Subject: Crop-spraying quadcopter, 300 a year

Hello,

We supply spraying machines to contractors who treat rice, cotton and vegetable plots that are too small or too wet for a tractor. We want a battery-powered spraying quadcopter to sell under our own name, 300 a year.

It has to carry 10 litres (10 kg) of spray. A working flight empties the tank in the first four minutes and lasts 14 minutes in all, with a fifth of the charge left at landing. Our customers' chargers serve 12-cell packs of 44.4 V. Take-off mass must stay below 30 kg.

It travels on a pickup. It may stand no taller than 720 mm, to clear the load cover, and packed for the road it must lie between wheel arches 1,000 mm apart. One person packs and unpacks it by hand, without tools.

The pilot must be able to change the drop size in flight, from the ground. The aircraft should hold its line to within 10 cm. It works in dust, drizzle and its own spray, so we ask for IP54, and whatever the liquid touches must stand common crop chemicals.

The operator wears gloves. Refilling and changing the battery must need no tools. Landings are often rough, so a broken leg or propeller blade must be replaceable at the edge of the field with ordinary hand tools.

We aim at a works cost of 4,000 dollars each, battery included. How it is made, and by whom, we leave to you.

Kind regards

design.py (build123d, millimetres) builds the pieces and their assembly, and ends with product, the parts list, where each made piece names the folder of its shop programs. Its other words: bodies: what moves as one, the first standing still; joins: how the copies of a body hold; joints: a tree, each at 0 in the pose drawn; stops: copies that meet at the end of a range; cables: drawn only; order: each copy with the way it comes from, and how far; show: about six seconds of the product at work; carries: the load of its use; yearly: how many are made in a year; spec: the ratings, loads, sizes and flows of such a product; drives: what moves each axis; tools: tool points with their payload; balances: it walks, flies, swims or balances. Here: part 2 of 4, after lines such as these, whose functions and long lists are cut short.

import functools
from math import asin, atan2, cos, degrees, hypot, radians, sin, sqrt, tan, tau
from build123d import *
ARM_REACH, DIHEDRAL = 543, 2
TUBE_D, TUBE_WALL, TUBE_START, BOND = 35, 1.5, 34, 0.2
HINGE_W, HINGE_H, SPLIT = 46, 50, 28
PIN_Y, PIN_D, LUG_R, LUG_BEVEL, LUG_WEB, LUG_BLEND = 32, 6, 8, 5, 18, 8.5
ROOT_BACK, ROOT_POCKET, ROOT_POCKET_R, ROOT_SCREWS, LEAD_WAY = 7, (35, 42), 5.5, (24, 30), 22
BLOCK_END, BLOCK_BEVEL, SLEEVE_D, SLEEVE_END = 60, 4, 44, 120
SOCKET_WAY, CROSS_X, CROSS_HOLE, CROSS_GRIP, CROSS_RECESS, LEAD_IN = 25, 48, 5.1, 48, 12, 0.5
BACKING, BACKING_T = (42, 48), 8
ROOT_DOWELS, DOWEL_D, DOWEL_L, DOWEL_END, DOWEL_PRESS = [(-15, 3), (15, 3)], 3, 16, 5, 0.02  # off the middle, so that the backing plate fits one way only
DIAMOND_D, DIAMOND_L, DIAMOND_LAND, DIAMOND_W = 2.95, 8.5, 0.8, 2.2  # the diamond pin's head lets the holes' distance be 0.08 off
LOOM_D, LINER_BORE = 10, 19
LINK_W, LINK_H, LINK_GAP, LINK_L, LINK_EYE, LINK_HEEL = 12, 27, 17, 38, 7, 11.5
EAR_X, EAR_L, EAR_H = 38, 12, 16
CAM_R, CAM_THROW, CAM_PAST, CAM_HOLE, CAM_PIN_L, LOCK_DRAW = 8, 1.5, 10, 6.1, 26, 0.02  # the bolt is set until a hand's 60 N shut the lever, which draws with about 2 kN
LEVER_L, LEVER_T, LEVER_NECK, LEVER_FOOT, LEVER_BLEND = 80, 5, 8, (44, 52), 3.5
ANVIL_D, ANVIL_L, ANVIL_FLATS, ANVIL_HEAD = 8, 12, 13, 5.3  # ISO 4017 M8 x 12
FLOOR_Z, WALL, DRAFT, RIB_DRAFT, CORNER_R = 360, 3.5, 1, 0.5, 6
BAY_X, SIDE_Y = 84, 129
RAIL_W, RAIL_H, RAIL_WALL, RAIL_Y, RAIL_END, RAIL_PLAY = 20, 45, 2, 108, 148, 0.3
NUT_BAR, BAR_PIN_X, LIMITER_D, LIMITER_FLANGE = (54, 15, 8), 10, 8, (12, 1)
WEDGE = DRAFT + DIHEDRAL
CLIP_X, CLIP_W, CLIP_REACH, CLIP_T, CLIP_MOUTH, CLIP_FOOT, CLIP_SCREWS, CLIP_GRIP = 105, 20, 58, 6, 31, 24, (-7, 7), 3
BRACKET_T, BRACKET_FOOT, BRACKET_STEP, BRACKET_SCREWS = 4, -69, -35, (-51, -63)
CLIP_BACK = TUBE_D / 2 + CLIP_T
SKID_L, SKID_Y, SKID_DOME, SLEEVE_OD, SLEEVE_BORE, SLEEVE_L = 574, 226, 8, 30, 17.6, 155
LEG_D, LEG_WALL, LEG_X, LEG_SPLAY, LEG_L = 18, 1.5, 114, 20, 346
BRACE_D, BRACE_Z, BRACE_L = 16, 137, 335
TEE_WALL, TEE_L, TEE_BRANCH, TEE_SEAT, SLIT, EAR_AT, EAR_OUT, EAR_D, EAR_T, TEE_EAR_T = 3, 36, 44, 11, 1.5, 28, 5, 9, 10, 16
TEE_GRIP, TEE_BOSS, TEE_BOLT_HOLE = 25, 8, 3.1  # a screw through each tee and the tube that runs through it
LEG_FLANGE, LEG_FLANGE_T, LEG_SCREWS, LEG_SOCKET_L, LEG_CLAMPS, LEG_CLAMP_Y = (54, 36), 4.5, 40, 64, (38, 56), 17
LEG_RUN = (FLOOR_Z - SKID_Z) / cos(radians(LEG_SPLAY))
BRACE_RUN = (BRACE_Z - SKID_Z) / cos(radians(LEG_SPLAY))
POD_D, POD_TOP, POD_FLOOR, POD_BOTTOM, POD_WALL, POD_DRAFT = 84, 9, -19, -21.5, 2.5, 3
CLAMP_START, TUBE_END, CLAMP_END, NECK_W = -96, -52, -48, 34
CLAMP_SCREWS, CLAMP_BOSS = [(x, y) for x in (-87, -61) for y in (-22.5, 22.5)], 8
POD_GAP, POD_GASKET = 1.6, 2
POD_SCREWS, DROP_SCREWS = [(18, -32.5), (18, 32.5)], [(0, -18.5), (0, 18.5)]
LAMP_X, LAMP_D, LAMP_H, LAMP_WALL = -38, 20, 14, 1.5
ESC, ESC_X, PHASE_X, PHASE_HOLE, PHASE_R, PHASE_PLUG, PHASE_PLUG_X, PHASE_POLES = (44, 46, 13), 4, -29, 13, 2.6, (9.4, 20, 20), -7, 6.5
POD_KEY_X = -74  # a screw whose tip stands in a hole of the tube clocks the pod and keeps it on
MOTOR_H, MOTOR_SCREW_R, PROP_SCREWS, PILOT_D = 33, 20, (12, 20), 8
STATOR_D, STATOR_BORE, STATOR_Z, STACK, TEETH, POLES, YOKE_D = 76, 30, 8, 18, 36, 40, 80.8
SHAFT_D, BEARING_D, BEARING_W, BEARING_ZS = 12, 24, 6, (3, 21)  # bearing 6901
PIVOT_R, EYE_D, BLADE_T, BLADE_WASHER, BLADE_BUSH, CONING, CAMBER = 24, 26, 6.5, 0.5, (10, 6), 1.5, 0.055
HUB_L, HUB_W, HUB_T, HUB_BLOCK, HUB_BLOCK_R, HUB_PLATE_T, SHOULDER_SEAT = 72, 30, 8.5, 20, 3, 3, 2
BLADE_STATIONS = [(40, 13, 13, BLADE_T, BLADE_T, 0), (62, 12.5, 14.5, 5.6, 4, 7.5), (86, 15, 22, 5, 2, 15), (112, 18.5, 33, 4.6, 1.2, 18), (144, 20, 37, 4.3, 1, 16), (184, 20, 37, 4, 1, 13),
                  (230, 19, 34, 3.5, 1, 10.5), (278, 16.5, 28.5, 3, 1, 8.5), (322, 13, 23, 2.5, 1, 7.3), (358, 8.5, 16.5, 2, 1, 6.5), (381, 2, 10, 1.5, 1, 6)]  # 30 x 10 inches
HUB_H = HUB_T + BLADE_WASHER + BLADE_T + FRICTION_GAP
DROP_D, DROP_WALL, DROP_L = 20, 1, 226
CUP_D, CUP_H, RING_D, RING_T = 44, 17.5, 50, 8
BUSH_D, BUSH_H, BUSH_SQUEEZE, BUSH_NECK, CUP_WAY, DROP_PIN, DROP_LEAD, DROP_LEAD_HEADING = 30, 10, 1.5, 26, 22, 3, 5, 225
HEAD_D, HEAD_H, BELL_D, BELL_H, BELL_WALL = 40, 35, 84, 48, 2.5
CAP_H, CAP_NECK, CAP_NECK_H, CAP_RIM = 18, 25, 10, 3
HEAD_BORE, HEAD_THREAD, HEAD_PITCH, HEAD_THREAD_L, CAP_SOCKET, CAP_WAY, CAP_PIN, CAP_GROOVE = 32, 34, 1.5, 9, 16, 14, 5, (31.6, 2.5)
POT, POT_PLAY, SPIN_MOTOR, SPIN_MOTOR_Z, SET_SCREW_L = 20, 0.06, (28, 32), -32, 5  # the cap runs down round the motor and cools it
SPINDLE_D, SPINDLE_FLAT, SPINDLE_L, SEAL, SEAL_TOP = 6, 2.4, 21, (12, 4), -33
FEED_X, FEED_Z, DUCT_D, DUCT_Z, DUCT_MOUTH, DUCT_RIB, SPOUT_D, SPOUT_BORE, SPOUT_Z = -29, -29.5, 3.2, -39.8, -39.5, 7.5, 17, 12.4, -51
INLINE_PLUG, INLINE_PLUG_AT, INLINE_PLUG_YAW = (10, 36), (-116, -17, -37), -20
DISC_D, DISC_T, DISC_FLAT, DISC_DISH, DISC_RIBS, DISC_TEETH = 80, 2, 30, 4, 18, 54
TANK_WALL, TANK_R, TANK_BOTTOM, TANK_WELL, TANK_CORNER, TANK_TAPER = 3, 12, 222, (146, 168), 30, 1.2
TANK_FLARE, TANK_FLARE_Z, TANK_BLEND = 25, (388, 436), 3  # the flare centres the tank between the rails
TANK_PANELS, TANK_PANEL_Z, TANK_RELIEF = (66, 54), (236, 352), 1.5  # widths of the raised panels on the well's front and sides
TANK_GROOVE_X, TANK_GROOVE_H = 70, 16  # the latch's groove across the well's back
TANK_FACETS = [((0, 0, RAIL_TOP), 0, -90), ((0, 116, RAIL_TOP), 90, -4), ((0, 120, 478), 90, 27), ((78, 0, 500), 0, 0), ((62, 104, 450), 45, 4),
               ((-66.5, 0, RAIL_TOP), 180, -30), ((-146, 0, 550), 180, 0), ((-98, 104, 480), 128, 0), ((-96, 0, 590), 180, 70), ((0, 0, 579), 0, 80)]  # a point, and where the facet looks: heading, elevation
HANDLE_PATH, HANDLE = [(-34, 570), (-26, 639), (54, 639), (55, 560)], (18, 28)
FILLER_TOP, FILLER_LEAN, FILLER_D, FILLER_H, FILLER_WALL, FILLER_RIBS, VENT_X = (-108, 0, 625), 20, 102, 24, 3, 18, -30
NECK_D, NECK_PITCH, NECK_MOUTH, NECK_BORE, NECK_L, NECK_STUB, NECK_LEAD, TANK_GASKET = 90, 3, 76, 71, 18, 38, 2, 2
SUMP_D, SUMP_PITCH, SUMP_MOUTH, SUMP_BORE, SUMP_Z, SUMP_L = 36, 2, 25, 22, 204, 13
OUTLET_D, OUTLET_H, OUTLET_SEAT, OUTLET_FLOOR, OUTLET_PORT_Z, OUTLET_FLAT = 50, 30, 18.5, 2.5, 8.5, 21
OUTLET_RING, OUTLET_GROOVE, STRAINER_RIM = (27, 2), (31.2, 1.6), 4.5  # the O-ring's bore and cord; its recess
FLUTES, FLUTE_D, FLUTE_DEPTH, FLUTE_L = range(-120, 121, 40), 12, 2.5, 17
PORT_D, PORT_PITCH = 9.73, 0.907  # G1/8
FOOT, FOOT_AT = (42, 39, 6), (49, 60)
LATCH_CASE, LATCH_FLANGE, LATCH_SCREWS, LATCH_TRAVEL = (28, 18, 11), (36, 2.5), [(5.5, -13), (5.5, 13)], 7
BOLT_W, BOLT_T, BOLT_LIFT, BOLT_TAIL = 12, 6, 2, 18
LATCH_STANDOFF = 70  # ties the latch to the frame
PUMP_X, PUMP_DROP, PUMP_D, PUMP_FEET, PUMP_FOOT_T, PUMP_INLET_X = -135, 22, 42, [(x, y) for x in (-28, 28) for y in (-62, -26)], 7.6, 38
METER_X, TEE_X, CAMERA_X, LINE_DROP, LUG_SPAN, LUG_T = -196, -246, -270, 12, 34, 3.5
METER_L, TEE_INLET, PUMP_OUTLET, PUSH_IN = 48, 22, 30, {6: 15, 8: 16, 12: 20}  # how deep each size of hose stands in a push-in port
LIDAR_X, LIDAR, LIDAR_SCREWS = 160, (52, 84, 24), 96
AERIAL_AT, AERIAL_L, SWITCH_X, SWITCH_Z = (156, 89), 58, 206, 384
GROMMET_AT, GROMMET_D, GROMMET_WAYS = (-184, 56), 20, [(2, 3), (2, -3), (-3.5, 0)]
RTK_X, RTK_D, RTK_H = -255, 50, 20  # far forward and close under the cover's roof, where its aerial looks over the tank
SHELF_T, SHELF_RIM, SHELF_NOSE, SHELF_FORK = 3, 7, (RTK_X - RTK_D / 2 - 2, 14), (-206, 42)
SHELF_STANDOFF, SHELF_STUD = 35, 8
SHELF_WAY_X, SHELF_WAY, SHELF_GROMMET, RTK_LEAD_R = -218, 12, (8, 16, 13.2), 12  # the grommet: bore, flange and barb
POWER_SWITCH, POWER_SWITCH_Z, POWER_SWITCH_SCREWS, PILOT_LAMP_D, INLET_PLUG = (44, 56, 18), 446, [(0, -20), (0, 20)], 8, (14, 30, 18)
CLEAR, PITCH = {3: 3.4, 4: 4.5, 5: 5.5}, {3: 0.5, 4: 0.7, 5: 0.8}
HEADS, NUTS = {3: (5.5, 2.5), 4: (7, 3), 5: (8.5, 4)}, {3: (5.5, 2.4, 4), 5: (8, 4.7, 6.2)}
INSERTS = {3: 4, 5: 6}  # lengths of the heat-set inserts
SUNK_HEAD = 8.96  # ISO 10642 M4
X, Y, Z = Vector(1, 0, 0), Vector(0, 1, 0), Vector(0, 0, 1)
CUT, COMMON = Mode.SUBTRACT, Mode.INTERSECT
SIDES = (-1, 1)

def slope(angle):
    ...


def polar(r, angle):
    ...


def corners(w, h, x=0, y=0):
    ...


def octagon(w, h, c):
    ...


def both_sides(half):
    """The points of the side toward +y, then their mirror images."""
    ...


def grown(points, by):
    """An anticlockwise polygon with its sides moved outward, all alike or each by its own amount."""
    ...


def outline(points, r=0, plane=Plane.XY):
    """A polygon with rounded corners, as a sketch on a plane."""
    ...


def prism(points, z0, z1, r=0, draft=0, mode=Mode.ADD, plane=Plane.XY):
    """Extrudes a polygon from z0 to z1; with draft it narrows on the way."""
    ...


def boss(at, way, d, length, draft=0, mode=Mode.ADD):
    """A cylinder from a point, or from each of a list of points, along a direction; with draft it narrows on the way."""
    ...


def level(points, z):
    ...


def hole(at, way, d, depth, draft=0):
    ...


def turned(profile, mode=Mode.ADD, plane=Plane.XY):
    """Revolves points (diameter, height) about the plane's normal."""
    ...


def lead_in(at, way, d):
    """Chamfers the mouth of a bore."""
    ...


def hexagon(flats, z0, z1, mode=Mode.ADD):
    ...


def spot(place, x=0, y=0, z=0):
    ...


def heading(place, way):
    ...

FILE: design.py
def make_lock_link():
    """It lies flat, as it is cut; the heel meets the fork's floor when the link has swung clear of the ear."""
    end, shoulder = LINK_L + LINK_EYE, PIN_D / 2 + 2
    with BuildPart() as link:
        with BuildSketch():
            add(outline(both_sides([(end, LINK_H / 2), (-shoulder, LINK_H / 2), (-LINK_HEEL, LINK_H / 2 + shoulder - LINK_HEEL)])))
            add(outline(corners(2 * LINK_L, LINK_GAP, end), 1.5), mode=CUT)
        extrude(amount=LINK_W)
        for x, d in ((0, PIN_D), (LINK_L, PIN_D - DOWEL_PRESS)):
            hole((x, -LINK_H / 2, LINK_W / 2), Y, d, LINK_H)  # reamed
    return link.part


LEVER_BACK = [(0, LEVER_NECK / 2), (sum(LEVER_FOOT) / 2, SLEEVE_D / 2 - PIN_Y + LEVER_T)]


def make_lock_lever():
    """Shut, its foot lies on the socket's sleeve and its tip stands off for a finger."""
    with BuildPart() as lever:
        with BuildSketch() as plan:
            with Locations(polar(CAM_THROW, 180 - CAM_PAST)):
                Circle(CAM_R)
            add(outline([(0, -LEVER_NECK / 2), *[(x, SLEEVE_D / 2 - PIN_Y) for x in LEVER_FOOT], (LEVER_L, -LEVER_T), (LEVER_L, 0), *LEVER_BACK[::-1]]))
            fillet(plan.vertices().filter_by_position(Axis.X, 1, CAM_R), LEVER_BLEND)
            fillet(plan.vertices().group_by(Axis.X)[-1], 2)
            Circle(CAM_HOLE / 2, mode=CUT)
        extrude(amount=EAR_H)
    return lever.part


def backing_holes(points):
    """Mouth and direction of the backing plate's holes, which lie along the arm."""
    way = Vector(0, -slope(WEDGE), -1).normalized()
    return [(Vector(x, y / cos(radians(WEDGE)) - WALL * slope(WEDGE), BACKING_T), way) for x, y in points]


def make_backing_plate():
    with BuildPart() as plate:
        with BuildSketch():
            RectangleRounded(*BACKING, 6)
            Circle(LEAD_WAY / 2, mode=CUT)
        extrude(amount=BACKING_T)
        for mouth, way in backing_holes(corners(*ROOT_SCREWS)):
            hole(mouth - way, way, 5, BACKING_T + 2)  # M5
        for mouth, way in backing_holes(ROOT_DOWELS):
            hole(mouth - way, way, DOWEL_D - DOWEL_PRESS, BACKING_T + 2)  # reamed
    return plate.part


def make_arm_clip():
    """Its foot lies in line with its mouth, so that both jaws open alike."""
    with BuildPart() as clip:
        with BuildSketch():
            Circle(CLIP_BACK - 0.2)
            add(outline(corners(CLIP_BACK, CLIP_FOOT, -CLIP_BACK / 2), 1))
            Circle(TUBE_D / 2, mode=CUT)
            lip = degrees(asin((CLIP_MOUTH + CLIP_T) / (TUBE_D + CLIP_T)))
            add(outline([(0, 0), polar(TUBE_D * 2, -lip), polar(TUBE_D * 2, lip)]), mode=CUT)
            with Locations(*[polar((TUBE_D + CLIP_T) / 2 + 0.3, side * lip) for side in SIDES]):
                Circle(CLIP_T / 2 + 0.25)
        extrude(amount=CLIP_W / 2, both=True)
        for y in CLIP_SCREWS:
            hole((-CLIP_BACK, y, 0), X, CLEAR[3], CLIP_GRIP)
            hole((CLIP_GRIP - CLIP_BACK, y, 0), X, HEADS[3][0] + 0.5, CLIP_BACK)
    return clip.part


def make_clip_bracket():
    """A cranked strip from the frame's wall to the back of a clip."""
    wall, t = -CLIP_REACH, BRACKET_T
    inner, outer = [(wall + t, BRACKET_STEP), (-CLIP_BACK - t, BRACKET_STEP + t)], [(-CLIP_BACK, BRACKET_STEP), (wall, BRACKET_STEP + t)]
    with BuildPart() as bracket:
        with BuildSketch() as section:
            add(outline([(wall, BRACKET_FOOT), (wall + t, BRACKET_FOOT), inner[0], outer[0], (-CLIP_BACK, CLIP_FOOT / 2), (-CLIP_BACK - t, CLIP_FOOT / 2), inner[1], outer[1]]))
            for bends, r in ((inner, t), (outer, 2 * t)):
                fillet([section.vertices().sort_by_distance((*bend, 0))[0] for bend in bends], r)
        extrude(amount=CLIP_W / 2, both=True)
        hole([(wall, y, 0) for y in BRACKET_SCREWS] + [(-CLIP_BACK - t, y, 0) for y in CLIP_SCREWS], X, CLEAR[3], t)
    return bracket.part


def make_tube(d, wall, length, cross_holes=(), cross_d=TEE_BOLT_HOLE):
    with BuildPart() as tube:
        with BuildSketch():
            Circle(d / 2)
            Circle(d / 2 - wall, mode=CUT)
        extrude(amount=length)
        for z in cross_holes:
            hole((-d / 2, 0, z), X, cross_d, d)
    return tube.part


# Motor pod

def half_round(way, d, x0, x1):
    """Half a cylinder along the arm, with drafted ends."""
    with BuildPart() as half:
        boss((x0, 0, 0), X, d, x1 - x0)
        prism(corners(x1 - x0, POD_D, (x0 + x1) / 2), 0, way * TUBE_D, 0, POD_DRAFT, COMMON)
    return half.part


def pod_dish(way, depth, inset, mode):
    d, deep = POD_D - 2 * inset, depth - inset
    edge = d - 2 * deep * slope(POD_DRAFT)
    turned([(0, 0), (d, 0), (edge + 0.1, way * (deep - 1)), (edge - 2, way * deep), (0, way * deep)], mode)
    prism(corners(30 - 2 * inset, NECK_W - 2 * inset, TUBE_END + 11), 0, way * deep, 2, POD_DRAFT, mode)


def pod_room(way, depth, inset=POD_WALL, mode=Mode.ADD):
    """What lies so far inside a pod half's skin."""
    pod_dish(way, depth, inset, mode)
    add(half_round(way, TUBE_D + 2 * (POD_WALL - inset), CLAMP_START - 5, TUBE_END + 1), mode=mode)


def pod_half(way, depth):
    """The shell that mount (way 1) and pan (way -1) have in common: a dish, a neck and half of the tube's clamp."""
    with BuildPart() as half:
        add(half_round(way, TUBE_D + 2 * POD_WALL, CLAMP_START, CLAMP_END))
        pod_dish(way, depth, 0, Mode.ADD)
        boss(level(CLAMP_SCREWS, 0), Z * way, 10, CLAMP_BOSS, POD_DRAFT)
        pod_room(way, depth, mode=CUT)
        boss(level(POD_SCREWS, 0), Z * way, 7.5, depth - POD_WALL + 1, -2)
        split(bisect_by=Plane((0, 0, way * POD_GAP / 2), z_dir=Z * way), keep=Keep.TOP)  # the halves close on the tube, not on each other
    return half.part


def make_pod_gasket():
    with BuildPart() as gasket:
        with BuildSketch():
            for inset, mode in ((0.1, Mode.ADD), (POD_WALL + 1, CUT)):
                Circle(POD_D / 2 - inset, mode=mode)
                with Locations((TUBE_END / 2, 0)):
                    Rectangle(2 * inset - TUBE_END - 1, NECK_W - 2 * inset, mode=mode)
            with Locations(*POD_SCREWS):
                Circle(4.5)
                Circle(CLEAR[3] / 2, mode=CUT)
        extrude(amount=POD_GASKET)
    return gasket.part


MOTOR_SCREWS = [polar(MOTOR_SCREW_R, 45 + 90 * k) for k in range(4)]
# What a jig drills in the two castings: x, y, the mouth's height, size, and whether it is tapped
MOUNT_HOLES = [(*p, CLAMP_BOSS, 4, False) for p in CLAMP_SCREWS] + [(*p, POD_TOP, 4, False) for p in MOTOR_SCREWS] + [(*p, POD_TOP, 3, True) for p in POD_SCREWS]
PAN_HOLES = ([(*p, -CLAMP_BOSS, 4, True) for p in CLAMP_SCREWS] + [(*p, POD_FLOOR, 3, False) for p in POD_SCREWS] + [(*p, POD_BOTTOM, 3, True) for p in DROP_SCREWS]
             + [(POD_KEY_X, 0, -CROSS_GRIP / 2, 5, True)])
PHASE_WAYS = [polar(PHASE_R, 90 - 120 * k) for k in range(3)]


def make_motor_mount(drilled=True):
    with BuildPart() as mount:
        add(pod_half(1, POD_TOP))
        hole((0, 0, 0), Z, 20, POD_TOP, POD_DRAFT)
        hole((PHASE_X, 0, 0), Z, PHASE_HOLE, POD_TOP, POD_DRAFT)
        for x, y, z, size, tapped in MOUNT_HOLES if drilled else []:
            hole((x, y, z), -Z, size if tapped else CLEAR[size], z)
    return mount.part


def make_pod_pan(drilled=True):
    root, fin = POD_FLOOR + 1, POD_FLOOR + 1 - POD_BOTTOM
    with BuildPart() as cooling_fin:
        prism(corners(16, 2.2, 30), root, POD_BOTTOM, 0.6, 5)
    with BuildPart() as pan:
        add(pod_half(-1, -POD_FLOOR))
        with Locations(*[Rot(Z=angle) for angle in range(-135, 136, 15) if abs(angle) != 60]):
            add(cooling_fin.part)
        turned([(CUP_D - 6, root), (CUP_D + 3, root), (CUP_D + 2, POD_BOTTOM), (CUP_D - 5, POD_BOTTOM)])  # seat of the drop cup
        for x, y in DROP_SCREWS:
            boss((x, y, root), -Z, 9, fin, 5)
        boss((LAMP_X, 0, root), -Z, LAMP_D + 6, fin, 5)
        boss((POD_KEY_X, 0, -CROSS_GRIP / 2), Z, 11, (CROSS_GRIP - TUBE_D) / 2 - 0.5, -POD_DRAFT)
        hole((LAMP_X, 0, POD_BOTTOM), Z, LAMP_D + 0.1, 8, -POD_DRAFT)
        for x, y, z, size, tapped in PAN_HOLES if drilled else []:
            hole((x, y, z), Z, size if tapped else CLEAR[size], -z)
    return pan.part


def lens_dome(inset, mode):
    r = LAMP_D / 2 - 0.2 - inset
    with BuildSketch(Plane.XZ) as section:
        with BuildLine():
            Polyline((0, inset - LAMP_H), (0, LAMP_WALL), (r + 0.2, LAMP_WALL), (r, inset + r - LAMP_H))
            RadiusArc((r, inset + r - LAMP_H), (0, inset - LAMP_H), r)
        make_face()
    revolve(section.sketch, Axis.Z, mode=mode)


def make_lamp_lens():
    with BuildPart() as lens:
        boss((0, 0, LAMP_WALL), -Z, LAMP_D + 3, LAMP_WALL, 2)
        lens_dome(0, Mode.ADD)
        lens_dome(LAMP_WALL, CUT)
    return lens.part


# Propeller

def make_propeller_hub():
    with BuildPart() as hub:
        with BuildSketch():
            SlotOverall(HUB_L, HUB_W)
        extrude(amount=HUB_T)
        with BuildSketch():
            RectangleRounded(HUB_BLOCK, HUB_W, HUB_BLOCK_R)
        extrude(amount=HUB_H)
        with GridLocations(*PROP_SCREWS, 2, 2):
            Hole(CLEAR[3] / 2)
        with GridLocations(2 * PIVOT_R, 0, 2, 1):
            Hole(5 / 2)  # M5
        hole([(side * PIVOT_R, 0, HUB_T) for side in SIDES], -Z, PIN_D, SHOULDER_SEAT)  # the blade screws' shoulders bear here, not their threads
        Hole(PILOT_D / 2)  # H7
        lead_in((0, 0, 0), Z, PILOT_D)
    return hub.part


def make_hub_plate():
    with BuildPart() as plate:
        with BuildSketch():
            SlotOverall(HUB_L, HUB_W)
            with GridLocations(*PROP_SCREWS, 2, 2):
                Circle(CLEAR[3] / 2, mode=CUT)
            with GridLocations(2 * PIVOT_R, 0, 2, 1):
                Circle(PIN_D / 2, mode=CUT)  # H7
            Circle(PILOT_D / 2, mode=CUT)
        extrude(amount=HUB_PLATE_T)
    return plate.part


def blade_line(station, hand, face):
    """Points from the leading to the trailing edge: on the back (face 1), the camber line (0) or the underside (-1)."""
    r, ahead, behind, thick, edge, pitch = station
    points = []
    for t, full in ((0, 0), (0.08, 0.66), (0.2, 0.95), (0.35, 1), (0.55, 0.82), (0.78, 0.45), (1, 0)):
        u = ahead - t * (ahead + behind)
        v = 4 * CAMBER * (ahead + behind) * (1 - edge / thick) * t * (1 - t) + face * (edge + (thick - edge) * full) / 2
        c, s = polar(1, pitch)
        points.append((r - PIVOT_R, hand * (u * c - v * s), u * s + v * c + (r - BLADE_STATIONS[0][0]) * slope(CONING)))
    return points


def blade(hand):
    """hand: 1 turns anticlockwise, seen from above."""
    with BuildPart() as part:
        for station in BLADE_STATIONS:
            back, under = ([p[1:] for p in blade_line(station, hand, face)] for face in (1, -1))
            with BuildSketch(Plane.YZ.offset(station[0] - PIVOT_R)):
                with BuildLine():
                    Spline(*back)
                    Line(back[-1], under[-1])
                    Spline(*under[::-1])
                    Line(under[0], back[0])
                make_face()
        loft()
        neck = BLADE_STATIONS[0][0] - PIVOT_R
        with BuildSketch():
            Circle(EYE_D / 2)
            with Locations((neck / 2, 0)):
                Rectangle(neck, EYE_D)
            Circle(BLADE_BUSH[0] / 2, mode=CUT)
            split(bisect_by=Plane.YZ.offset(0.3 - EYE_D / 2), keep=Keep.TOP)  # a flat for the gate
        extrude(amount=BLADE_T / 2, both=True)
    return part.part


def make_blade_ccw():
    return blade(1)


def make_blade_cw():
    return blade(-1)


# Atomizer

def make_drop_cup():
    with BuildPart() as cup:
        turned([(CUP_WAY, CUP_H), (CUP_D - 1, CUP_H), (CUP_D, CUP_H - 0.5), (CUP_D, 0.5), (CUP_D - 1, 0), (BUSH_D + 1, 0), (BUSH_D, 0.5), (BUSH_D, BUSH_H), (CUP_WAY, BUSH_H)])
        with Locations(*DROP_SCREWS):
            Hole(CLEAR[3] / 2)
        hole((0, 0, (CUP_H + BUSH_H) / 2), (*polar(1, DROP_LEAD_HEADING), 0), DROP_LEAD, CUP_D)
    return cup.part


def make_drop_ring():
    with BuildPart() as ring:
        turned([(BUSH_NECK, 0), (RING_D, 0), (RING_D, RING_T - 1), (RING_D - 2, RING_T), (BUSH_NECK + 1, RING_T), (BUSH_NECK, RING_T - 0.5)])
        with Locations(*DROP_SCREWS):
            Hole(CLEAR[3] / 2)
    return ring.part


def make_drop_bush():
    bore, top = DROP_D - 0.5, BUSH_H + BUSH_SQUEEZE
    with BuildPart() as bush:
        turned([(bore, top), (BUSH_D, top), (BUSH_D, 0), (BUSH_NECK, 0), (BUSH_NECK, -RING_T), (DROP_D + 3, -RING_T - 4), (bore, -RING_T - 4)])
        hole((-BUSH_D / 2, 0, BUSH_H / 2), X, DROP_PIN, BUSH_D)
    return bush.part


DROP_PINS = (CAP_SOCKET - CAP_PIN, DROP_L - BUSH_H / 2)


def make_drop_tube():
    return make_tube(DROP_D, DROP_WALL, DROP_L, DROP_PINS, DROP_PIN)


CAP_OUTSIDE = [(CAP_NECK - 1, CAP_H), (CAP_NECK, CAP_H - 0.5), (CAP_NECK, CAP_H - CAP_NECK_H), (HEAD_D, CAP_RIM)]


def make_atomizer_cap():
    (groove_d, groove_w), mouth = CAP_GROOVE, -POT - HEAD_THREAD_L
    bore, roof = SPIN_MOTOR[0] + POT_PLAY, SPIN_MOTOR_Z + SPIN_MOTOR[1]
    with BuildPart() as cap:
        turned([*CAP_OUTSIDE, (HEAD_D, -POT), (groove_d, -POT), (groove_d, -POT - groove_w), (HEAD_THREAD, -POT - groove_w), (HEAD_THREAD, mouth + 1), (HEAD_THREAD - 2, mouth),  # M34 x 1.5
                (bore + 2 * LEAD_IN, mouth), (bore, mouth + LEAD_IN), (bore, roof),
                (CAP_WAY, roof), (CAP_WAY, CAP_H - CAP_SOCKET), (DROP_D + BOND, CAP_H - CAP_SOCKET), (DROP_D + BOND, CAP_H - 0.5), (DROP_D + BOND + 1, CAP_H)])
        hole((-HEAD_D / 2, 0, CAP_H - CAP_PIN), X, DROP_PIN, HEAD_D)
        hole((0, 0, -POT / 2), X, 4, HEAD_D)  # M4
    return cap.part


def duct(mode):
    boss((DUCT_MOUTH, 0, DUCT_Z), X, DUCT_D, 1 - DUCT_MOUTH - SPOUT_BORE / 2, RIB_DRAFT, mode)


def make_atomizer_bell(tapped=True):
    """A duct leads the liquid from the fitting to the spout, which lets it out all round the disc's hub."""
    under, shoulder, seat = -HEAD_H - BELL_WALL, 2 - HEAD_H, SEAL_TOP - SEAL[1]
    with BuildPart() as bell:
        turned([(HEAD_BORE, -POT), (HEAD_D - 0.4, -POT), (HEAD_D, shoulder - 1.5), (BELL_D - 22, shoulder - 4), (BELL_D - 7, shoulder - 8.5), (BELL_D - 0.1, 2 - BELL_H), (BELL_D, -BELL_H),
                (BELL_D - 5, -BELL_H), (BELL_D - 10, shoulder - 10.7), (BELL_D - 24, shoulder - 6.4), (HEAD_D + 6, under), (SPOUT_D, under), (SPOUT_D - 1, SPOUT_Z),
                (0, SPOUT_Z), (0, SEAL_TOP), (SPOUT_D - 0.5, SEAL_TOP), (SPOUT_D, -HEAD_H), (HEAD_BORE - 0.4, -HEAD_H)])
        rings = bell.edges().filter_by(GeomType.CIRCLE)
        roots = [(HEAD_D, shoulder - 1.5), (SPOUT_D, under), (SPOUT_D, -HEAD_H), (HEAD_BORE - 0.4, -HEAD_H)]
        fillet([rings.sort_by_distance((d / 2, 0, z))[0] for d, z in roots], BELL_WALL / 2)
        prism(corners(-DUCT_MOUTH, DUCT_RIB, DUCT_MOUTH / 2), DUCT_Z + DUCT_RIB / 2, DUCT_Z - DUCT_RIB / 2)
        boss((FEED_X, 0, FEED_Z), -Z, 11, 9.5, -2)
        turned([(0, SEAL_TOP), (SEAL[0] + 2 * LEAD_IN, SEAL_TOP), (SEAL[0], SEAL_TOP - LEAD_IN), (SEAL[0], seat), (SPINDLE_D + 2, seat), (SPINDLE_D + 2, seat - 1),
                (SPOUT_BORE - 0.3, seat - 1), (SPOUT_BORE, SPOUT_Z), (0, SPOUT_Z)], CUT)
        hole((FEED_X, 0, FEED_Z), -Z, 6, INSERTS[5] + 0.5)  # insert M5
        hole((FEED_X, 0, FEED_Z), -Z, 3, FEED_Z - DUCT_Z)
        duct(CUT)
        if tapped:
            hole((0, 0, -POT), -Z, HEAD_THREAD, HEAD_THREAD_L + 3)  # M34 x 1.5
            lead_in((0, 0, -POT), -Z, HEAD_THREAD)
            hole((DUCT_MOUTH, 0, DUCT_Z), X, 4, SET_SCREW_L + 2)  # M4, for the duct's plug
    return bell.part


def make_atomizer_disc():
    """z = 0 is the end of the motor's spindle."""
    with BuildPart() as disc:
        with BuildSketch():
            with PolarLocations(DISC_D / 2 - 12, DISC_RIBS):
                Rectangle(18, 1.2)
        extrude(amount=DISC_DISH + 1)
        turned([(DISC_FLAT, -1), (DISC_D, DISC_DISH - 1), (DISC_D, DISC_DISH + 1), (DISC_FLAT, 2)], COMMON)
        turned([(0, -DISC_T), (DISC_FLAT, -DISC_T), (DISC_D - 4, DISC_DISH - 1.5), (DISC_D + 1, DISC_DISH - 1.5), (DISC_D + 1, DISC_DISH), (DISC_D - 4, DISC_DISH), (DISC_FLAT, 0), (11, 0), (10.6, 8), (0, 8)])
        prism([polar(DISC_D / 2 - 1.2 * (k % 2), 180 * k / DISC_TEETH) for k in range(2 * DISC_TEETH)], -DISC_T, 8, mode=COMMON)  # the toothed rim
        hole((0, 0, 0), Z, SPINDLE_D, 8, -RIB_DRAFT)
        prism(corners(1.5, 5, SPINDLE_FLAT + 0.78), 0, 8, draft=RIB_DRAFT)  # the driving flat
        hole((0, 0, 0), -Z, CLEAR[3], DISC_T)
    return disc.part


# Tank

FILLER = Pos(*FILLER_TOP) * Rot(Y=-FILLER_LEAN)
FILLER_SEAT = FILLER_WALL + 0.5
NECK_TOP = -FILLER_SEAT - TANK_GASKET
STUB_TOP, SUMP_TOP = NECK_TOP - NECK_L, SUMP_Z + SUMP_L

@functools.cache
def tank_skin(inset=0):
    """The tank's closed skin, or what lies so far inside it."""
    with BuildPart() as shoulder:
        prism(corners(500, 400), 300, 700)
        for (x, y, z), toward, up in TANK_FACETS:
            for side in SIDES if y else (1,):
                normal = Vector(*polar(cos(radians(up)), side * toward), sin(radians(up)))
                split(bisect_by=Plane((x, side * y, z), z_dir=normal).offset(-TANK_R), keep=Keep.BOTTOM)
        offset(amount=TANK_R - inset, kind=Kind.ARC)
    with BuildPart() as well:
        plan, (low, high) = grown(octagon(*TANK_WELL, TANK_CORNER), -inset), TANK_FLARE_Z
        waist = grown(plan, (low - TANK_BOTTOM) * slope(TANK_TAPER))
        flared = grown(waist, [(high - low) * slope(TANK_FLARE if k % 4 < 3 else -TANK_TAPER) for k in range(8)])
        loft([outline(points, TANK_R - inset, Plane.XY.offset(z)) for points, z in ((plan, TANK_BOTTOM + inset), (waist, low + inset / 5), (flared, high + inset / 5))], ruled=True)
        fillet(well.edges().group_by(Axis.Z)[0], 7 - inset)
        for toward, width, half in ((180, TANK_PANELS[0], TANK_WELL[0] / 2), (90, TANK_PANELS[1], TANK_WELL[1] / 2), (-90, TANK_PANELS[1], TANK_WELL[1] / 2)):
            face = Plane(Rot(Z=toward) * Pos(half - inset, 0, TANK_BOTTOM) * Rot(Y=TANK_TAPER) * Plane.YZ.location)
            panel = corners(width + 4, TANK_PANEL_Z[1] - TANK_PANEL_Z[0], 0, sum(TANK_PANEL_Z) / 2 - TANK_BOTTOM)
            prism(grown(panel, -inset * slope(12.5)), -0.5, TANK_RELIEF, 6, 65, plane=face)
        catch = FLOOR_Z - BOLT_LIFT - BOLT_T - 0.3
        prism(corners(40 + 2 * inset, TANK_GROOVE_H + 2 * inset, TANK_GROOVE_X + 20, catch + TANK_GROOVE_H / 2), -SIDE_Y, SIDE_Y, 1.5 + inset, mode=CUT, plane=Plane.XZ)
    with BuildPart() as handle:
        with BuildLine(Plane.XZ) as path:
            FilletPolyline(*HANDLE_PATH, radius=14)
        with BuildSketch(Plane(path.line @ 0, Y, path.line % 0)):
            RectangleRounded(HANDLE[1] - 2 * inset, HANDLE[0] - 2 * inset, 7 - inset)
        sweep(path=path.line)
    with BuildPart() as stub:
        boss(spot(FILLER, z=STUB_TOP - inset), heading(FILLER, -Z), NECK_D - 2 * inset, NECK_STUB)
        fillet(stub.edges().filter_by(GeomType.CIRCLE).sort_by(Axis.Z)[-1], 5 - inset)
    with BuildPart() as skin:
        add(shoulder.part)
        add(handle.part)
        fillet(skin.edges(Select.NEW), TANK_BLEND + inset)
        add(stub.part)
        fillet(skin.edges(Select.NEW), TANK_BLEND + inset)
        add(well.part)
        turned([(0, SUMP_TOP + inset), (SUMP_D + 4, SUMP_TOP + inset), (100, TANK_BOTTOM + 1 + inset), (0, TANK_BOTTOM + 1 + inset)])
    return skin.part


def make_tank():
    with BuildPart() as tank:
        add(tank_skin())
        add(tank_skin(TANK_WALL), mode=CUT)
        hole(spot(FILLER, z=STUB_TOP + 1), heading(FILLER, -Z), NECK_MOUTH, TANK_WALL + 2)
        hole((0, 0, SUMP_TOP - 1), Z, SUMP_MOUTH, TANK_WALL + 2)
    return tank.part


def neck(thread, spigot, bore, length):
    """A threaded neck that is spin-welded into a mouth of the tank; z = 0 is its sealing face."""
    with BuildPart() as ring:
        turned([(bore, 0), (thread - NECK_LEAD, 0), (thread, -NECK_LEAD), (thread, -length), (spigot, -length), (spigot, -length - TANK_WALL), (bore, -length - TANK_WALL)])
    return ring.part


def make_filler_neck():
    return neck(NECK_D, NECK_MOUTH, NECK_BORE, NECK_L)  # M90 x 3


def make_sump_neck():
    return neck(SUMP_D, SUMP_MOUTH, SUMP_BORE, SUMP_L)  # M36 x 2


def make_tank_foot():
    w, h, t = FOOT
    with BuildPart() as foot:
        with BuildSketch() as face:
            Polygon((-w / 2, 0), (2 - w / 2, -h), (w / 2 - 2, -h), (w / 2, 0), align=None)
            fillet(face.vertices().group_by(Axis.Y)[0], 5)
        extrude(amount=t)
    return foot.part


def make_filler_cap(threaded=True):
    skirt = NECK_D + 2 * FILLER_WALL
    with BuildPart() as cap:
        turned([(0, 0), (skirt - 4, 0), (skirt, -2), (skirt + 0.8, 3 - FILLER_H), (FILLER_D - 0.2, 3 - FILLER_H), (FILLER_D, -FILLER_H), (0, -FILLER_H)])
        for k in range(FILLER_RIBS):
            boss((*polar(skirt / 2, 360 * (k + 0.5) / FILLER_RIBS), 2 - FILLER_H), Z, 5, FILLER_H - 5, 2)
        hole((0, 0, -FILLER_WALL), -Z, NECK_MOUTH + 5, 1)
        hole((0, 0, -FILLER_SEAT), -Z, NECK_D - 4, FILLER_H, -DRAFT)
        if threaded:
            hole((0, 0, -FILLER_SEAT), -Z, NECK_D, FILLER_H)  # M90 x 3
        hole((VENT_X, 0, 0), -Z, 8, FILLER_WALL)
    return cap.part


def make_flat_ring(bore, d, t):
    with BuildPart() as ring:
        with BuildSketch():
            Circle(d / 2)
            Circle(bore / 2, mode=CUT)
        extrude(amount=t)
    return ring.part


GASKET_SHEET = 3  # closed-cell EPDM foam, which a hand squeezes to TANK_GASKET


def make_filler_gasket():
    return make_flat_ring(NECK_MOUTH, NECK_D + 0.1, GASKET_SHEET)


FLUTE_AXES = [polar((OUTLET_D + FLUTE_D) / 2 - FLUTE_DEPTH, angle) for angle in FLUTES]


def make_outlet_cap():
    """It screws home against the neck's face, so that its port always looks the same way; an O-ring seals."""
    (groove_d, groove_h), ledge = OUTLET_GROOVE, OUTLET_SEAT - STRAINER_RIM
    with BuildPart() as cap:
        turned([(0, 0), (OUTLET_D, 0), (OUTLET_D, OUTLET_H - 1), (OUTLET_D - 2, OUTLET_H), (SUMP_D, OUTLET_H), (SUMP_D, OUTLET_SEAT),  # M36 x 2
                (groove_d, OUTLET_SEAT), (groove_d, OUTLET_SEAT - groove_h), (SUMP_MOUTH, OUTLET_SEAT - groove_h), (SUMP_MOUTH, ledge), (SUMP_BORE, ledge), (SUMP_BORE, OUTLET_FLOOR), (0, OUTLET_FLOOR)])
        hole(level(FLUTE_AXES, 0), Z, FLUTE_D, FLUTE_L)
        split(bisect_by=Plane.YZ.offset(-OUTLET_FLAT), keep=Keep.TOP)
        hole((0, 0, OUTLET_PORT_Z), -X, PORT_D, OUTLET_D)  # G1/8
    return cap.part


# Landing gear

LEG_BOLTS, SKID_BOLTS = [BRACE_RUN - TEE_SEAT], [SKID_L / 2 + end * LEG_X for end in SIDES]


def make_leg():
    return make_tube(LEG_D, LEG_WALL, LEG_L, LEG_BOLTS)


def make_skid():
    return make_tube(LEG_D, LEG_WALL, SKID_L, SKID_BOLTS)


def make_brace():
    return make_tube(BRACE_D, LEG_WALL, BRACE_L)


def make_skid_sleeve():
    return make_tube(SLEEVE_OD, (SLEEVE_OD - SLEEVE_BORE) / 2, SLEEVE_L)


SKID_TEE = (90, LEG_D, TEE_SEAT)  # the branch's angle, its bore, and where that ends
BRACE_TEE = (90 - LEG_SPLAY, BRACE_D, SKID_Y - BRACE_RUN * sin(radians(LEG_SPLAY)) - BRACE_L / 2)


def tee_ears(angle, d, _):
    return [Rot(Z=angle) * Pos(EAR_AT, side * (d / 2 + EAR_OUT), 0) for side in SIDES]


def tee_seats(angle, d, seat, more=0, mode=CUT):
    """The room of the two tubes."""
    way = Vector(*polar(1, angle))
    boss((-TEE_L, 0, 0), X, LEG_D + more, 2 * TEE_L, mode=mode)
    boss(way * (seat - LEG_D / 2), way, d - 2 * LEG_WALL + more, TEE_BRANCH, mode=mode)
    boss(way * (seat - more / 2), way, d + more, TEE_BRANCH, mode=mode)


def tee_skin(angle, d, _, way):
    add(half_round(way, LEG_D + 2 * TEE_WALL + 0.6, -TEE_L / 2, TEE_L / 2))
    with Locations(Rot(Z=angle)):
        add(half_round(way, d + 2 * TEE_WALL, 0, TEE_BRANCH))
    prism(corners(EAR_D, d + 2 * EAR_OUT + EAR_D, EAR_AT), 0, way * TEE_EAR_T / 2, 4, 2, plane=Plane.XY.rotated((0, 0, angle)))
    boss((0, 0, way * TEE_GRIP / 2), Z * -way, TEE_BOSS, TEE_WALL, -POD_DRAFT)


def tee_holes(*kind):
    hole([spot(seat, z=TEE_GRIP / 2) for seat in [Location()] + tee_ears(*kind)], -Z, CLEAR[3], TEE_GRIP)


def brace_tee(way):
    """One of two shells that are screwed shut round a leg and the end of a brace, which couldn't be pushed in between the splayed legs."""
    with BuildPart() as half:
        tee_skin(*BRACE_TEE, way)
        tee_seats(*BRACE_TEE)
        split(bisect_by=Plane((0, 0, way * SLIT / 3), z_dir=Z * way), keep=Keep.TOP)
        tee_holes(*BRACE_TEE)
    return half.part


def make_skid_tee():
    """It is closed under the skid and slit from the top, so that the screws in its ears draw it round both skid and leg."""
    with BuildPart() as tee:
        for way in SIDES:
            tee_skin(*SKID_TEE, way)
        tee_seats(*SKID_TEE)
        lead_in((TEE_L / 2, 0, 0), -X, LEG_D)
        lead_in((0, TEE_BRANCH, 0), -Y, LEG_D)
        prism(corners(TEE_L + 4, TEE_BRANCH, 0, TEE_BRANCH / 2), -SLIT / 2, SLIT / 2, mode=CUT)
        tee_holes(*SKID_TEE)
    return tee.part


def make_brace_tee_right():
    return brace_tee(1)


def make_brace_tee_left():
    return brace_tee(-1)


LEG_FACE = Plane.XY.rotated((-LEG_SPLAY, 0, 0))  # the frame's floor, seen from a leg socket
LEG_SEAT = LEG_L + TEE_SEAT - LEG_RUN
LEG_SCREW_Y = RAIL_Y - SKID_Y + LEG_RUN * sin(radians(LEG_SPLAY))


def leg_socket_holes():
    return ([(spot(LEG_FACE.location, side * LEG_SCREWS / 2, LEG_SCREW_Y), -LEG_FACE.z_dir, LIMITER_D, LEG_FLANGE_T + 3) for side in SIDES]
            + [(Vector(EAR_T / 2 + 1, LEG_CLAMP_Y, -z), -X, CLEAR[3], EAR_T + 4) for z in LEG_CLAMPS])


def make_leg_socket(drilled=True):
    with BuildPart() as socket:
        prism(corners(*LEG_FLANGE, 0, 2), 10, -15, 6, DRAFT)
        split(bisect_by=LEG_FACE.offset(-LEG_FLANGE_T), keep=Keep.TOP)
        boss((0, 0, -LEG_SOCKET_L), Z, LEG_D + 2 * TEE_WALL, LEG_SOCKET_L + 10, -DRAFT)
        prism(corners(EAR_T - 0.3, 14, 0, LEG_CLAMP_Y - 3), -LEG_SOCKET_L, 10, 2, -RIB_DRAFT)
        split(bisect_by=LEG_FACE, keep=Keep.BOTTOM)
        hole((0, 0, -LEG_SOCKET_L), Z, LEG_D - 0.4, LEG_SOCKET_L + LEG_SEAT, DRAFT)
        hole((0, 0, LEG_SEAT), Z, LEG_D - 2 * LEG_WALL, 20, DRAFT)
        lead_in((0, 0, -LEG_SOCKET_L), Z, LEG_D)
        prism(corners(2 * SLIT, 20, 0, LEG_CLAMP_Y - 2), -LEG_SOCKET_L, 2, 0, RIB_DRAFT, CUT)
        if drilled:
            hole((0, 0, LEG_SEAT), -Z, LEG_D, LEG_SOCKET_L)
        for drilling in leg_socket_holes() if drilled else []:
            hole(*drilling)
    return socket.part


# Bought parts

def make_cap_screw(d, length):
    head, key = HEADS[d]
    with BuildPart() as screw:
        turned([(0, d), (0.9 * head, d), (head, 0.9 * d), (head, 0), (d, 0), (d, 0.12 * d - length), (0.76 * d, -length), (0, -length)])
        hexagon(key, d, 0.45 * d, CUT)
    return screw.part


def make_button_screw(d, length):
    head, height = 1.9 * d, 0.55 * d
    with BuildPart() as screw:
        turned([(0, height), (0.45 * head, height), (0.91 * head, 0.4 * height), (head, 0.15 * height), (head, 0), (d, 0), (d, 0.12 * d - length), (0.76 * d, -length), (0, -length)])
        hexagon((d + 1) / 2, height, 0.36 * height, CUT)
    return screw.part


def make_sunk_screw(length):
    with BuildPart() as screw:
        turned([(0, 0), (SUNK_HEAD, 0), (4, 2 - SUNK_HEAD / 2), (4, 0.4 - length), (3.2, -length), (0, -length)])
        hexagon(2.5, 0, -1.8, CUT)
    return screw.part


def make_set_screw():
    with BuildPart() as screw:
        turned([(0, 0), (4, 0), (4, 0.5 - SET_SCREW_L), (3, -SET_SCREW_L), (0, -SET_SCREW_L)])
        hexagon(2, 0, -1.6, CUT)
    return screw.part


def make_lock_bolt():
    with BuildPart() as bolt:
        hexagon(ANVIL_FLATS, 0, ANVIL_HEAD)
        turned([(0, 0), (ANVIL_D, 0), (ANVIL_D, 0.6 - ANVIL_L), (ANVIL_D - 1.2, -ANVIL_L), (0, -ANVIL_L)])
    return bolt.part


def make_dowel(d, length):
    with BuildPart() as dowel:
        boss((0, 0, 0), Z, d, length)
        chamfer(dowel.edges().filter_by(GeomType.CIRCLE), d / 10)
    return dowel.part


def make_diamond_pin():
    """Its head bears on two lands, toward +y and -y, and is relieved along x."""
    shank, land = DOWEL_L - DIAMOND_L, sqrt(DIAMOND_D ** 2 - DIAMOND_LAND ** 2) / 2
    with BuildPart() as pin:
        turned([(0, 0), (DOWEL_D - 0.6, 0), (DOWEL_D, 0.3), (DOWEL_D, shank), (DIAMOND_D, shank), (DIAMOND_D, DOWEL_L - LEAD_IN), (DIAMOND_D - 2 * LEAD_IN, DOWEL_L), (0, DOWEL_L)])
        for side in SIDES:
            prism([(side * x, y) for x, y in both_sides([(DIAMOND_W / 2, 0), (DIAMOND_LAND / 2, land), (DOWEL_D, DOWEL_D)])], shank, DOWEL_L, mode=CUT)
    return pin.part


def make_flanged_bush(bore, d, length, flange_d, flange_t):
    """z = 0 is the flange's underside."""
    with BuildPart() as bush:
        turned([(bore, flange_t), (flange_d, flange_t), (flange_d, 0), (d, 0), (d, flange_t - length + 0.3), (d - 0.4, flange_t - length), (bore, flange_t - length)])
    return bush.part


def make_loom_liner():
    grip = TUBE_START - SPLIT
    with BuildPart() as liner:
        turned([(LINER_BORE, 2.5), (SOCKET_WAY + 3, 2.5), (SOCKET_WAY + 3, 0), (SOCKET_WAY - 0.1, 0), (SOCKET_WAY - 0.1, -grip), (SOCKET_WAY + 0.8, -grip), (SOCKET_WAY - 1, -grip - 3), (LINER_BORE, -grip - 3)])
        fillet(liner.edges().filter_by(GeomType.CIRCLE).group_by(SortBy.RADIUS)[0], 2)
    return liner.part


def make_lock_nut(d):
    flats, body, height = NUTS[d]
    with BuildPart() as nut:
        hexagon(flats, 0, body)
        boss((0, 0, body), Z, 0.94 * flats, height - body, 15)
        hole((0, 0, 0), Z, d, height)
    return nut.part


def make_shoulder_screw(d, shoulder, thread, length, head):
    with BuildPart() as screw:
        turned([(0, shoulder + head), (d + 3.2, shoulder + head), (d + 4, shoulder + head - 0.4), (d + 4, shoulder), (d - 0.04, shoulder), (d - 0.04, 0), (thread, 0),
                (thread, 0.5 - length), (thread - 1, -length), (0, -length)])
        hexagon(d / 2, shoulder + head, shoulder + head - 2, CUT)
    return screw.part


def make_insert(d):
    with BuildPart() as insert:
        turned([(d, 0), (d + 1, 0), (d + 1, -INSERTS[d]), (d, -INSERTS[d])])
    return insert.part


def make_standoff():
    with BuildPart() as standoff:
        hexagon(NUTS[3][0], 0, LATCH_STANDOFF)
        boss((0, 0, 0), -Z, 3, 6)
        hole((0, 0, LATCH_STANDOFF), -Z, 3, 9)
    return standoff.part


def make_shelf_standoff():
    """Its two studs are alike: one clamps the deck, the other locates the shelf."""
    with BuildPart() as standoff:
        hexagon(NUTS[3][0], 0, SHELF_STANDOFF)
        boss((0, 0, -SHELF_STUD), Z, 3, SHELF_STANDOFF + 2 * SHELF_STUD)
        rims = standoff.edges().filter_by(GeomType.CIRCLE).sort_by(Axis.Z)
        chamfer([rims[0], rims[-1]], LEAD_IN)
    return standoff.part


def make_latch_case():
    """z = 0 is the face that is screwed down; the bolt stands out toward -x, where its spring pushes it."""
    (length, width, height), (span, flange) = LATCH_CASE, LATCH_FLANGE
    with BuildPart() as case:
        prism(corners(length, span, length / 2), 0, flange, 3)
        prism(corners(length, width, length / 2), 0, height, 1)
        prism(corners(2 * (BOLT_TAIL + LATCH_TRAVEL), BOLT_W + 0.2), BOLT_LIFT - 0.05, BOLT_LIFT + BOLT_T + 0.05, mode=CUT)
        prism(corners(6 + LATCH_TRAVEL, 8.2, BOLT_TAIL - 7 + LATCH_TRAVEL / 2), BOLT_LIFT, height, mode=CUT)
        hole(level(LATCH_SCREWS, 0), Z, CLEAR[3], flange)
    return case.part


def make_latch_bolt(reach, bevel):
    """bevel: 1 if the tip's slope looks away from the face that is screwed down, -1 if toward it."""
    middle = BOLT_LIFT + BOLT_T / 2
    section = [(BOLT_TAIL, -BOLT_T / 2), (BOLT_TAIL, BOLT_T / 2), (BOLT_T - 0.5 - reach, BOLT_T / 2), (-reach, 0.5 - BOLT_T / 2), (-reach, -BOLT_T / 2)]
    with BuildPart() as bolt:
        prism([(x, middle + bevel * z) for x, z in section], -BOLT_W / 2, BOLT_W / 2, plane=Plane.XZ)
        prism(corners(6, 8, BOLT_TAIL - 7), middle, LATCH_CASE[2] + 8, 1)  # thumb grip
    return bolt.part


def make_arm_tube(roll):
    """roll: how far its hinge is rolled; the pod's hole lies plumb under the tube."""
    with BuildPart() as tube:
        add(make_tube(TUBE_D, TUBE_WALL, ARM_REACH + TUBE_END - TUBE_START, [CROSS_X - TUBE_START], CROSS_HOLE))
        hole((0, 0, ARM_REACH + POD_KEY_X - TUBE_START), (*polar(1, 180 - roll), 0), CROSS_HOLE, TUBE_D)
    return tube.part


HOSE_D, HOSE_AT, LEAD_D, LEAD_AT = 6, (2, -20.8), 4, (-3.4, -20)  # under a front arm


def make_cable_tie():
    with BuildPart() as tie:
        for strap, mode in ((1.3, Mode.ADD), (0, CUT)):
            r, low = TUBE_D / 2 + strap, HOSE_AT[1] - HOSE_D / 2 - 0.3 - strap
            with BuildSketch(Plane.YZ):
                with BuildLine():
                    ThreePointArc(polar(r, -30), (0, r), polar(r, 210))
                    Polyline(polar(r, 210), (-6 - strap, low), (6 + strap, low), polar(r, -30))
                make_face()
                if strap:
                    with Locations((0, r + 2)):
                        RectangleRounded(8, 5.6, 1.2)
            extrude(amount=4.8 / 2, both=True, mode=mode)
    return tie.part


def make_motor_base():
    low, high = BEARING_ZS
    with BuildPart() as base:
        turned([(BEARING_D, 0), (POD_D - 4, 0), (POD_D - 4, 2.5), (48, 2.5), (48, STATOR_Z), (STATOR_BORE, STATOR_Z), (STATOR_BORE, high + BEARING_W), (BEARING_D, high + BEARING_W),
                (BEARING_D, high), (21, high), (21, low + BEARING_W), (BEARING_D, low + BEARING_W)])
        hole(level(MOTOR_SCREWS, 0), Z, 4, 7)
        hole((PHASE_X, 0, 0), Z, 10, STATOR_Z)
    return base.part


def make_motor_stator():
    with BuildPart() as stator:
        with BuildSketch(Plane.XY.offset(STATOR_Z)):
            Circle(27)
            Circle(STATOR_BORE / 2, mode=CUT)
            with PolarLocations(STATOR_D / 2 - 6, TEETH):
                Rectangle(12, 2.4)
        extrude(amount=STACK)
    return stator.part


def make_motor_winding():
    with BuildPart() as winding:
        with BuildSketch(Plane.XY.offset(STATOR_Z)):
            with PolarLocations(32, TEETH, 180 / TEETH):
                Rectangle(8, 2.3)
        extrude(amount=STACK)
        for z in (STATOR_Z - 1.25, STATOR_Z + STACK + 1.25):  # end turns
            turned(corners(18, 2.5, 64, z))
    return winding.part


def make_motor_magnets():
    with BuildPart() as magnets:
        with BuildSketch(Plane.XY.offset(STATOR_Z - 1)):
            Circle(YOKE_D / 2)
            Circle(STATOR_D / 2 + 0.5, mode=CUT)
            with PolarLocations(STATOR_D / 2 + 1, POLES):
                Rectangle(2, 1, mode=CUT)
        extrude(amount=STACK + 2)
    return magnets.part


def make_motor_bell():
    seat = BEARING_ZS[1] + BEARING_W
    with BuildPart() as bell:
        turned([(SHAFT_D, MOTOR_H), (44, MOTOR_H), (POD_D - 5, MOTOR_H - 1), (POD_D, MOTOR_H - 3.5), (POD_D, 3.5), (YOKE_D, 3.5), (YOKE_D, MOTOR_H - 4.5), (YOKE_D - 4, MOTOR_H - 3),
                (32, MOTOR_H - 3), (32, seat + 0.5), (15.5, seat + 0.5), (15.5, seat), (SHAFT_D, seat)])
        with BuildSketch(Plane.XY.offset(MOTOR_H)):
            with PolarLocations(30, 10):
                SlotOverall(13, 6, rotation=90)  # air and drain openings
        extrude(amount=-4, mode=CUT)
        hole(level(corners(*PROP_SCREWS), MOTOR_H), -Z, 3, 5.5)
    return bell.part


def make_motor_shaft():
    with BuildPart() as shaft:
        turned([(0, 0.5), (15.5, 0.5), (15.5, BEARING_ZS[0]), (SHAFT_D, BEARING_ZS[0]), (SHAFT_D, MOTOR_H), (PILOT_D - 0.04, MOTOR_H), (PILOT_D - 0.04, MOTOR_H + 4), (0, MOTOR_H + 4)])
    return shaft.part


def make_module(w, d, h):
    """A potted or cased unit, with a socket in each long side."""
    with BuildPart() as module:
        prism(corners(w, d), 0, h, 3)
        chamfer(module.edges().group_by(Axis.Z)[-1], 1)
        with Locations((w / 2, 0, h / 2), (-w / 2, 0, h / 2)):
            Box(2, d - 12, h - 6, mode=CUT)
    return module.part


def make_rtk_receiver():
    with BuildPart() as puck:
        boss((0, 0, 0), Z, RTK_D, RTK_H)
        fillet(puck.edges().sort_by(Axis.Z)[-1], 8)
    return puck.part


def make_lamp():
    with BuildPart() as lamp:
        turned([(0, 1.6), (LAMP_D + 1, 1.6), (LAMP_D + 1, 0), (8, 0), (8, -2.5), (3, -5), (0, -5)])
    return lamp.part


def make_disc_motor():
    (d, h), bore = SPIN_MOTOR, SPINDLE_D + 0.04
    with BuildPart() as motor:
        turned([(bore, 0), (d, 0), (d, h - 0.5), (d - 1, h), (0, h), (0, h - 1), (bore, h - 1), (bore, h - 5), (14, h - 5), (14, 5), (bore, 5)])
    return motor.part


def make_disc_spindle():
    d, h = SPINDLE_D - 0.02, SPIN_MOTOR[1]
    with BuildPart() as spindle:
        turned([(0, h - 1.5), (d, h - 1.5), (d, h - 5.05), (13, h - 5.05), (13, 5.05), (d, 5.05), (d, -SPINDLE_L), (3, -SPINDLE_L), (3, 8 - SPINDLE_L), (0, 8 - SPINDLE_L)])
        prism(corners(4, SPINDLE_D, SPINDLE_FLAT + 2), -SPINDLE_L, 8.5 - SPINDLE_L, mode=CUT)
    return spindle.part


def make_feed_fitting():
    with BuildPart() as fitting:
        turned([(0, -4), (5, -4), (5, 0), (11.8, 0), (11.8, 16.5), (8, 16.5), (8, 17.6), (10, 17.6), (10, 19), (0, 19)])
        hexagon(12, 0, 4)
        hole((0, 0, -4), Z, 2.5, 6)
        hole((0, 0, 2), Z, HOSE_D + 0.2, 17)
    return fitting.part


def make_pump_body():
    """About the middle of its head, on the motor's axis."""
    with BuildPart() as pump:
        prism(corners(PUMP_D, 2 * PUMP_DROP - 2), -22, 18, 8, plane=Plane.XZ)
        boss((0, -18, 0), -Y, PUMP_D - 2, 56)
        for y in {y for _, y in PUMP_FEET}:
            prism(corners(66, 10, 0, y), PUMP_DROP - PUMP_FOOT_T, PUMP_DROP, 4)
        ports = PUMP_DROP - LINE_DROP
        boss((-PUMP_OUTLET, 0, ports), X, 14, PUMP_OUTLET + PUMP_INLET_X)
        boss((PUMP_INLET_X, 0, ports + 8), -Z, 17, 14 + PUSH_IN[12])
        hole(level(PUMP_FEET, PUMP_DROP), -Z, CLEAR[4], PUMP_FOOT_T)
        hole((-PUMP_OUTLET, 0, ports), X, 6, PUMP_OUTLET + PUMP_INLET_X)
        hole((-PUMP_OUTLET, 0, ports), X, 8, PUSH_IN[8])
        hole((PUMP_INLET_X, 0, ports + 4), -Z, 8, 24)
        hole((PUMP_INLET_X, 0, ports - 6), -Z, 12, PUSH_IN[12])
        turned([(0, 8), (26, 8), (26, 19), (6.06, 19), (6.06, 26), (24, 26), (24, 62), (6.06, 62), (6.06, 74), (0, 74)], CUT, Plane.XZ)  # crank room, bearings and stator bore
    return pump.part


def make_pump_rotor():
    with BuildPart() as rotor:
        turned([(0, 10), (6, 10), (6, 26.05), (23, 26.05), (23, 61.95), (6, 61.95), (6, 73), (0, 73)], plane=Plane.XZ)
        boss((1.5, -10, 0), -Y, 19, 7)  # the eccentric that works the diaphragm
    return rotor.part


def lugs(x):
    """Two screw lugs under the pump plate."""
    prism(corners(8, LUG_SPAN + 8, x), LINE_DROP - LUG_T, LINE_DROP, 3)
    hole(level(both_sides([(x, LUG_SPAN / 2)]), LINE_DROP), -Z, CLEAR[3], LUG_T)


def make_flow_meter():
    with BuildPart() as meter:
        boss((0, 0, LINE_DROP), -Z, 26, LINE_DROP + 9)
        boss((-METER_L / 2, 0, 0), X, 14, METER_L)
        lugs(0)
        hole((-METER_L / 2, 0, 0), X, 6, METER_L)
        hole([(-METER_L / 2, 0, 0), (METER_L / 2 - PUSH_IN[8], 0, 0)], X, 8, PUSH_IN[8])
    return meter.part


def make_valve_tee():
    with BuildPart() as fitting:
        boss((0, -32, 0), Y, 15, 64)
        boss((0, 0, 0), X, 14, TEE_INLET)
        prism(corners(8, 10, 12), 0, LINE_DROP)
        lugs(12)
        hole((0, -32, 0), Y, 4, 64)
        hole([(0, -32, 0), (0, 32 - PUSH_IN[HOSE_D], 0)], Y, HOSE_D + 0.2, PUSH_IN[HOSE_D])
        hole((0, 0, 0), X, 6, TEE_INLET)
        hole((TEE_INLET, 0, 0), -X, 8, PUSH_IN[8])
    return fitting.part


def make_liquid_sensor():
    """It clips round the pump's inlet and tells when the tank has run dry."""
    with BuildPart() as sensor:
        boss((0, 0, 0), Z, 21, 14)
        prism(corners(16, 14, 0, 13), 0, 14, 2)
        hole((0, 0, 0), Z, 17, 14)
        prism(corners(15, 20, 0, -10), 0, 14, mode=CUT)
    return sensor.part


def make_camera():
    with BuildPart() as camera:
        prism(corners(20, 24), -8, LINE_DROP, 3)
        boss((-10, 0, 2), -X, 16, 9)
        hole((-19, 0, 2), X, 12, 1.5, 60)
        lugs(4)
    return camera.part


def make_lidar():
    w, d, h = LIDAR
    with BuildPart() as lidar:
        prism(corners(w, d), 0, -h, 8, 5)
        prism(corners(14, LIDAR_SCREWS + 10), 0, -5, 4)
        hole(level(both_sides([(0, 18)]), -h), Z, 24, 2, 30)
        hole(level(both_sides([(0, LIDAR_SCREWS / 2)]), 0), -Z, 3, 5)
    return lidar.part


def make_aerial():
    with BuildPart() as aerial:
        turned([(0, 11), (6.35, 11), (6.35, 0), (10, 0), (10, -16), (8, -18), (7, 2 - AERIAL_L), (4, -AERIAL_L), (0, -AERIAL_L)])  # SMA, 1/4-36
    return aerial.part


def make_aerial_plug():
    with BuildPart() as plug:
        hexagon(8, 0, 6)
        prism(corners(6, 6), 6, 12)
        boss((0, 0, 9), X, 4, 7)
        hole((0, 0, 0), Z, 6.35, 4.5)
    return plug.part


def make_power_switch():
    """z = 0 is its back, from which the pilot lamp looks through the tail."""
    w, d, h = POWER_SWITCH
    with BuildPart() as switch:
        prism(corners(w, d), 0, -h, 3)
        with Locations((0, 0, -h)), GridLocations(0, 6, 1, 7):
            Box(w, 3, 4, mode=CUT)  # cooling fins
        boss((0, 0, 0), Z, PILOT_LAMP_D - 0.1, WALL + 3)
        fillet(switch.edges().sort_by(Axis.Z)[-1], 2.5)
        hole(level(POWER_SWITCH_SCREWS, 0), -Z, 3, 6)
    return switch.part


def make_inline_plug():
    """A mated pair with its coupling nut."""
    d, length = INLINE_PLUG
    with BuildPart() as plug:
        half = [(0, 0), (LEAD_D + 1, 0), (d - 2, 7), (d - 2, length / 2 - 5), (d, length / 2 - 5)]
        turned(half + [(size, length - z) for size, z in reversed(half)])
    return plug.part


def make_panel_nut(d, flats, t):
    with BuildPart() as nut:
        hexagon(flats, 0, t)
        hole((0, 0, 0), Z, d, t)
    return nut.part


def make_safety_switch():
    with BuildPart() as switch:
        turned([(0, 22), (14, 22), (19, 19), (19, 14), (9, 13), (9, 4), (16, 3), (16, 0), (12, 0), (12, -9), (9, -9), (9, -12), (0, -12)])
    return switch.part


def make_grommet():
    with BuildPart() as grommet:
        turned([(0, -2), (GROMMET_D + 3, -2), (GROMMET_D + 5, 0), (GROMMET_D, 0), (GROMMET_D, WALL), (GROMMET_D + 1.6, WALL), (GROMMET_D - 1, WALL + 3), (GROMMET_D - 5, WALL + 3),
                (GROMMET_D - 5, -0.5), (0, -0.5)])
        hole(level(GROMMET_WAYS, -2), Z, LEAD_D - 1, 2)  # the membrane is pierced under size, and grips the leads
    return grommet.part


def make_shelf_grommet():
    bore, flange, barb = SHELF_GROMMET
    with BuildPart() as grommet:
        turned([(bore, 2), (flange - 2, 2), (flange, 0), (SHELF_WAY, 0), (SHELF_WAY, -SHELF_T), (barb, -SHELF_T), (SHELF_WAY - 1, -SHELF_T - 3), (bore, -SHELF_T - 3)])
    return grommet.part


def make_lead_sleeve():
    grip = (CUP_D - CUP_WAY) / 2 + 0.5
    with BuildPart() as sleeve:
        turned([(LEAD_D - 0.4, 2), (7, 1), (7, 0), (DROP_LEAD, 0), (DROP_LEAD, -grip), (DROP_LEAD + 1, -grip), (DROP_LEAD - 0.5, -grip - 1.5), (LEAD_D - 0.4, -grip - 1.5)])
    return sleeve.part
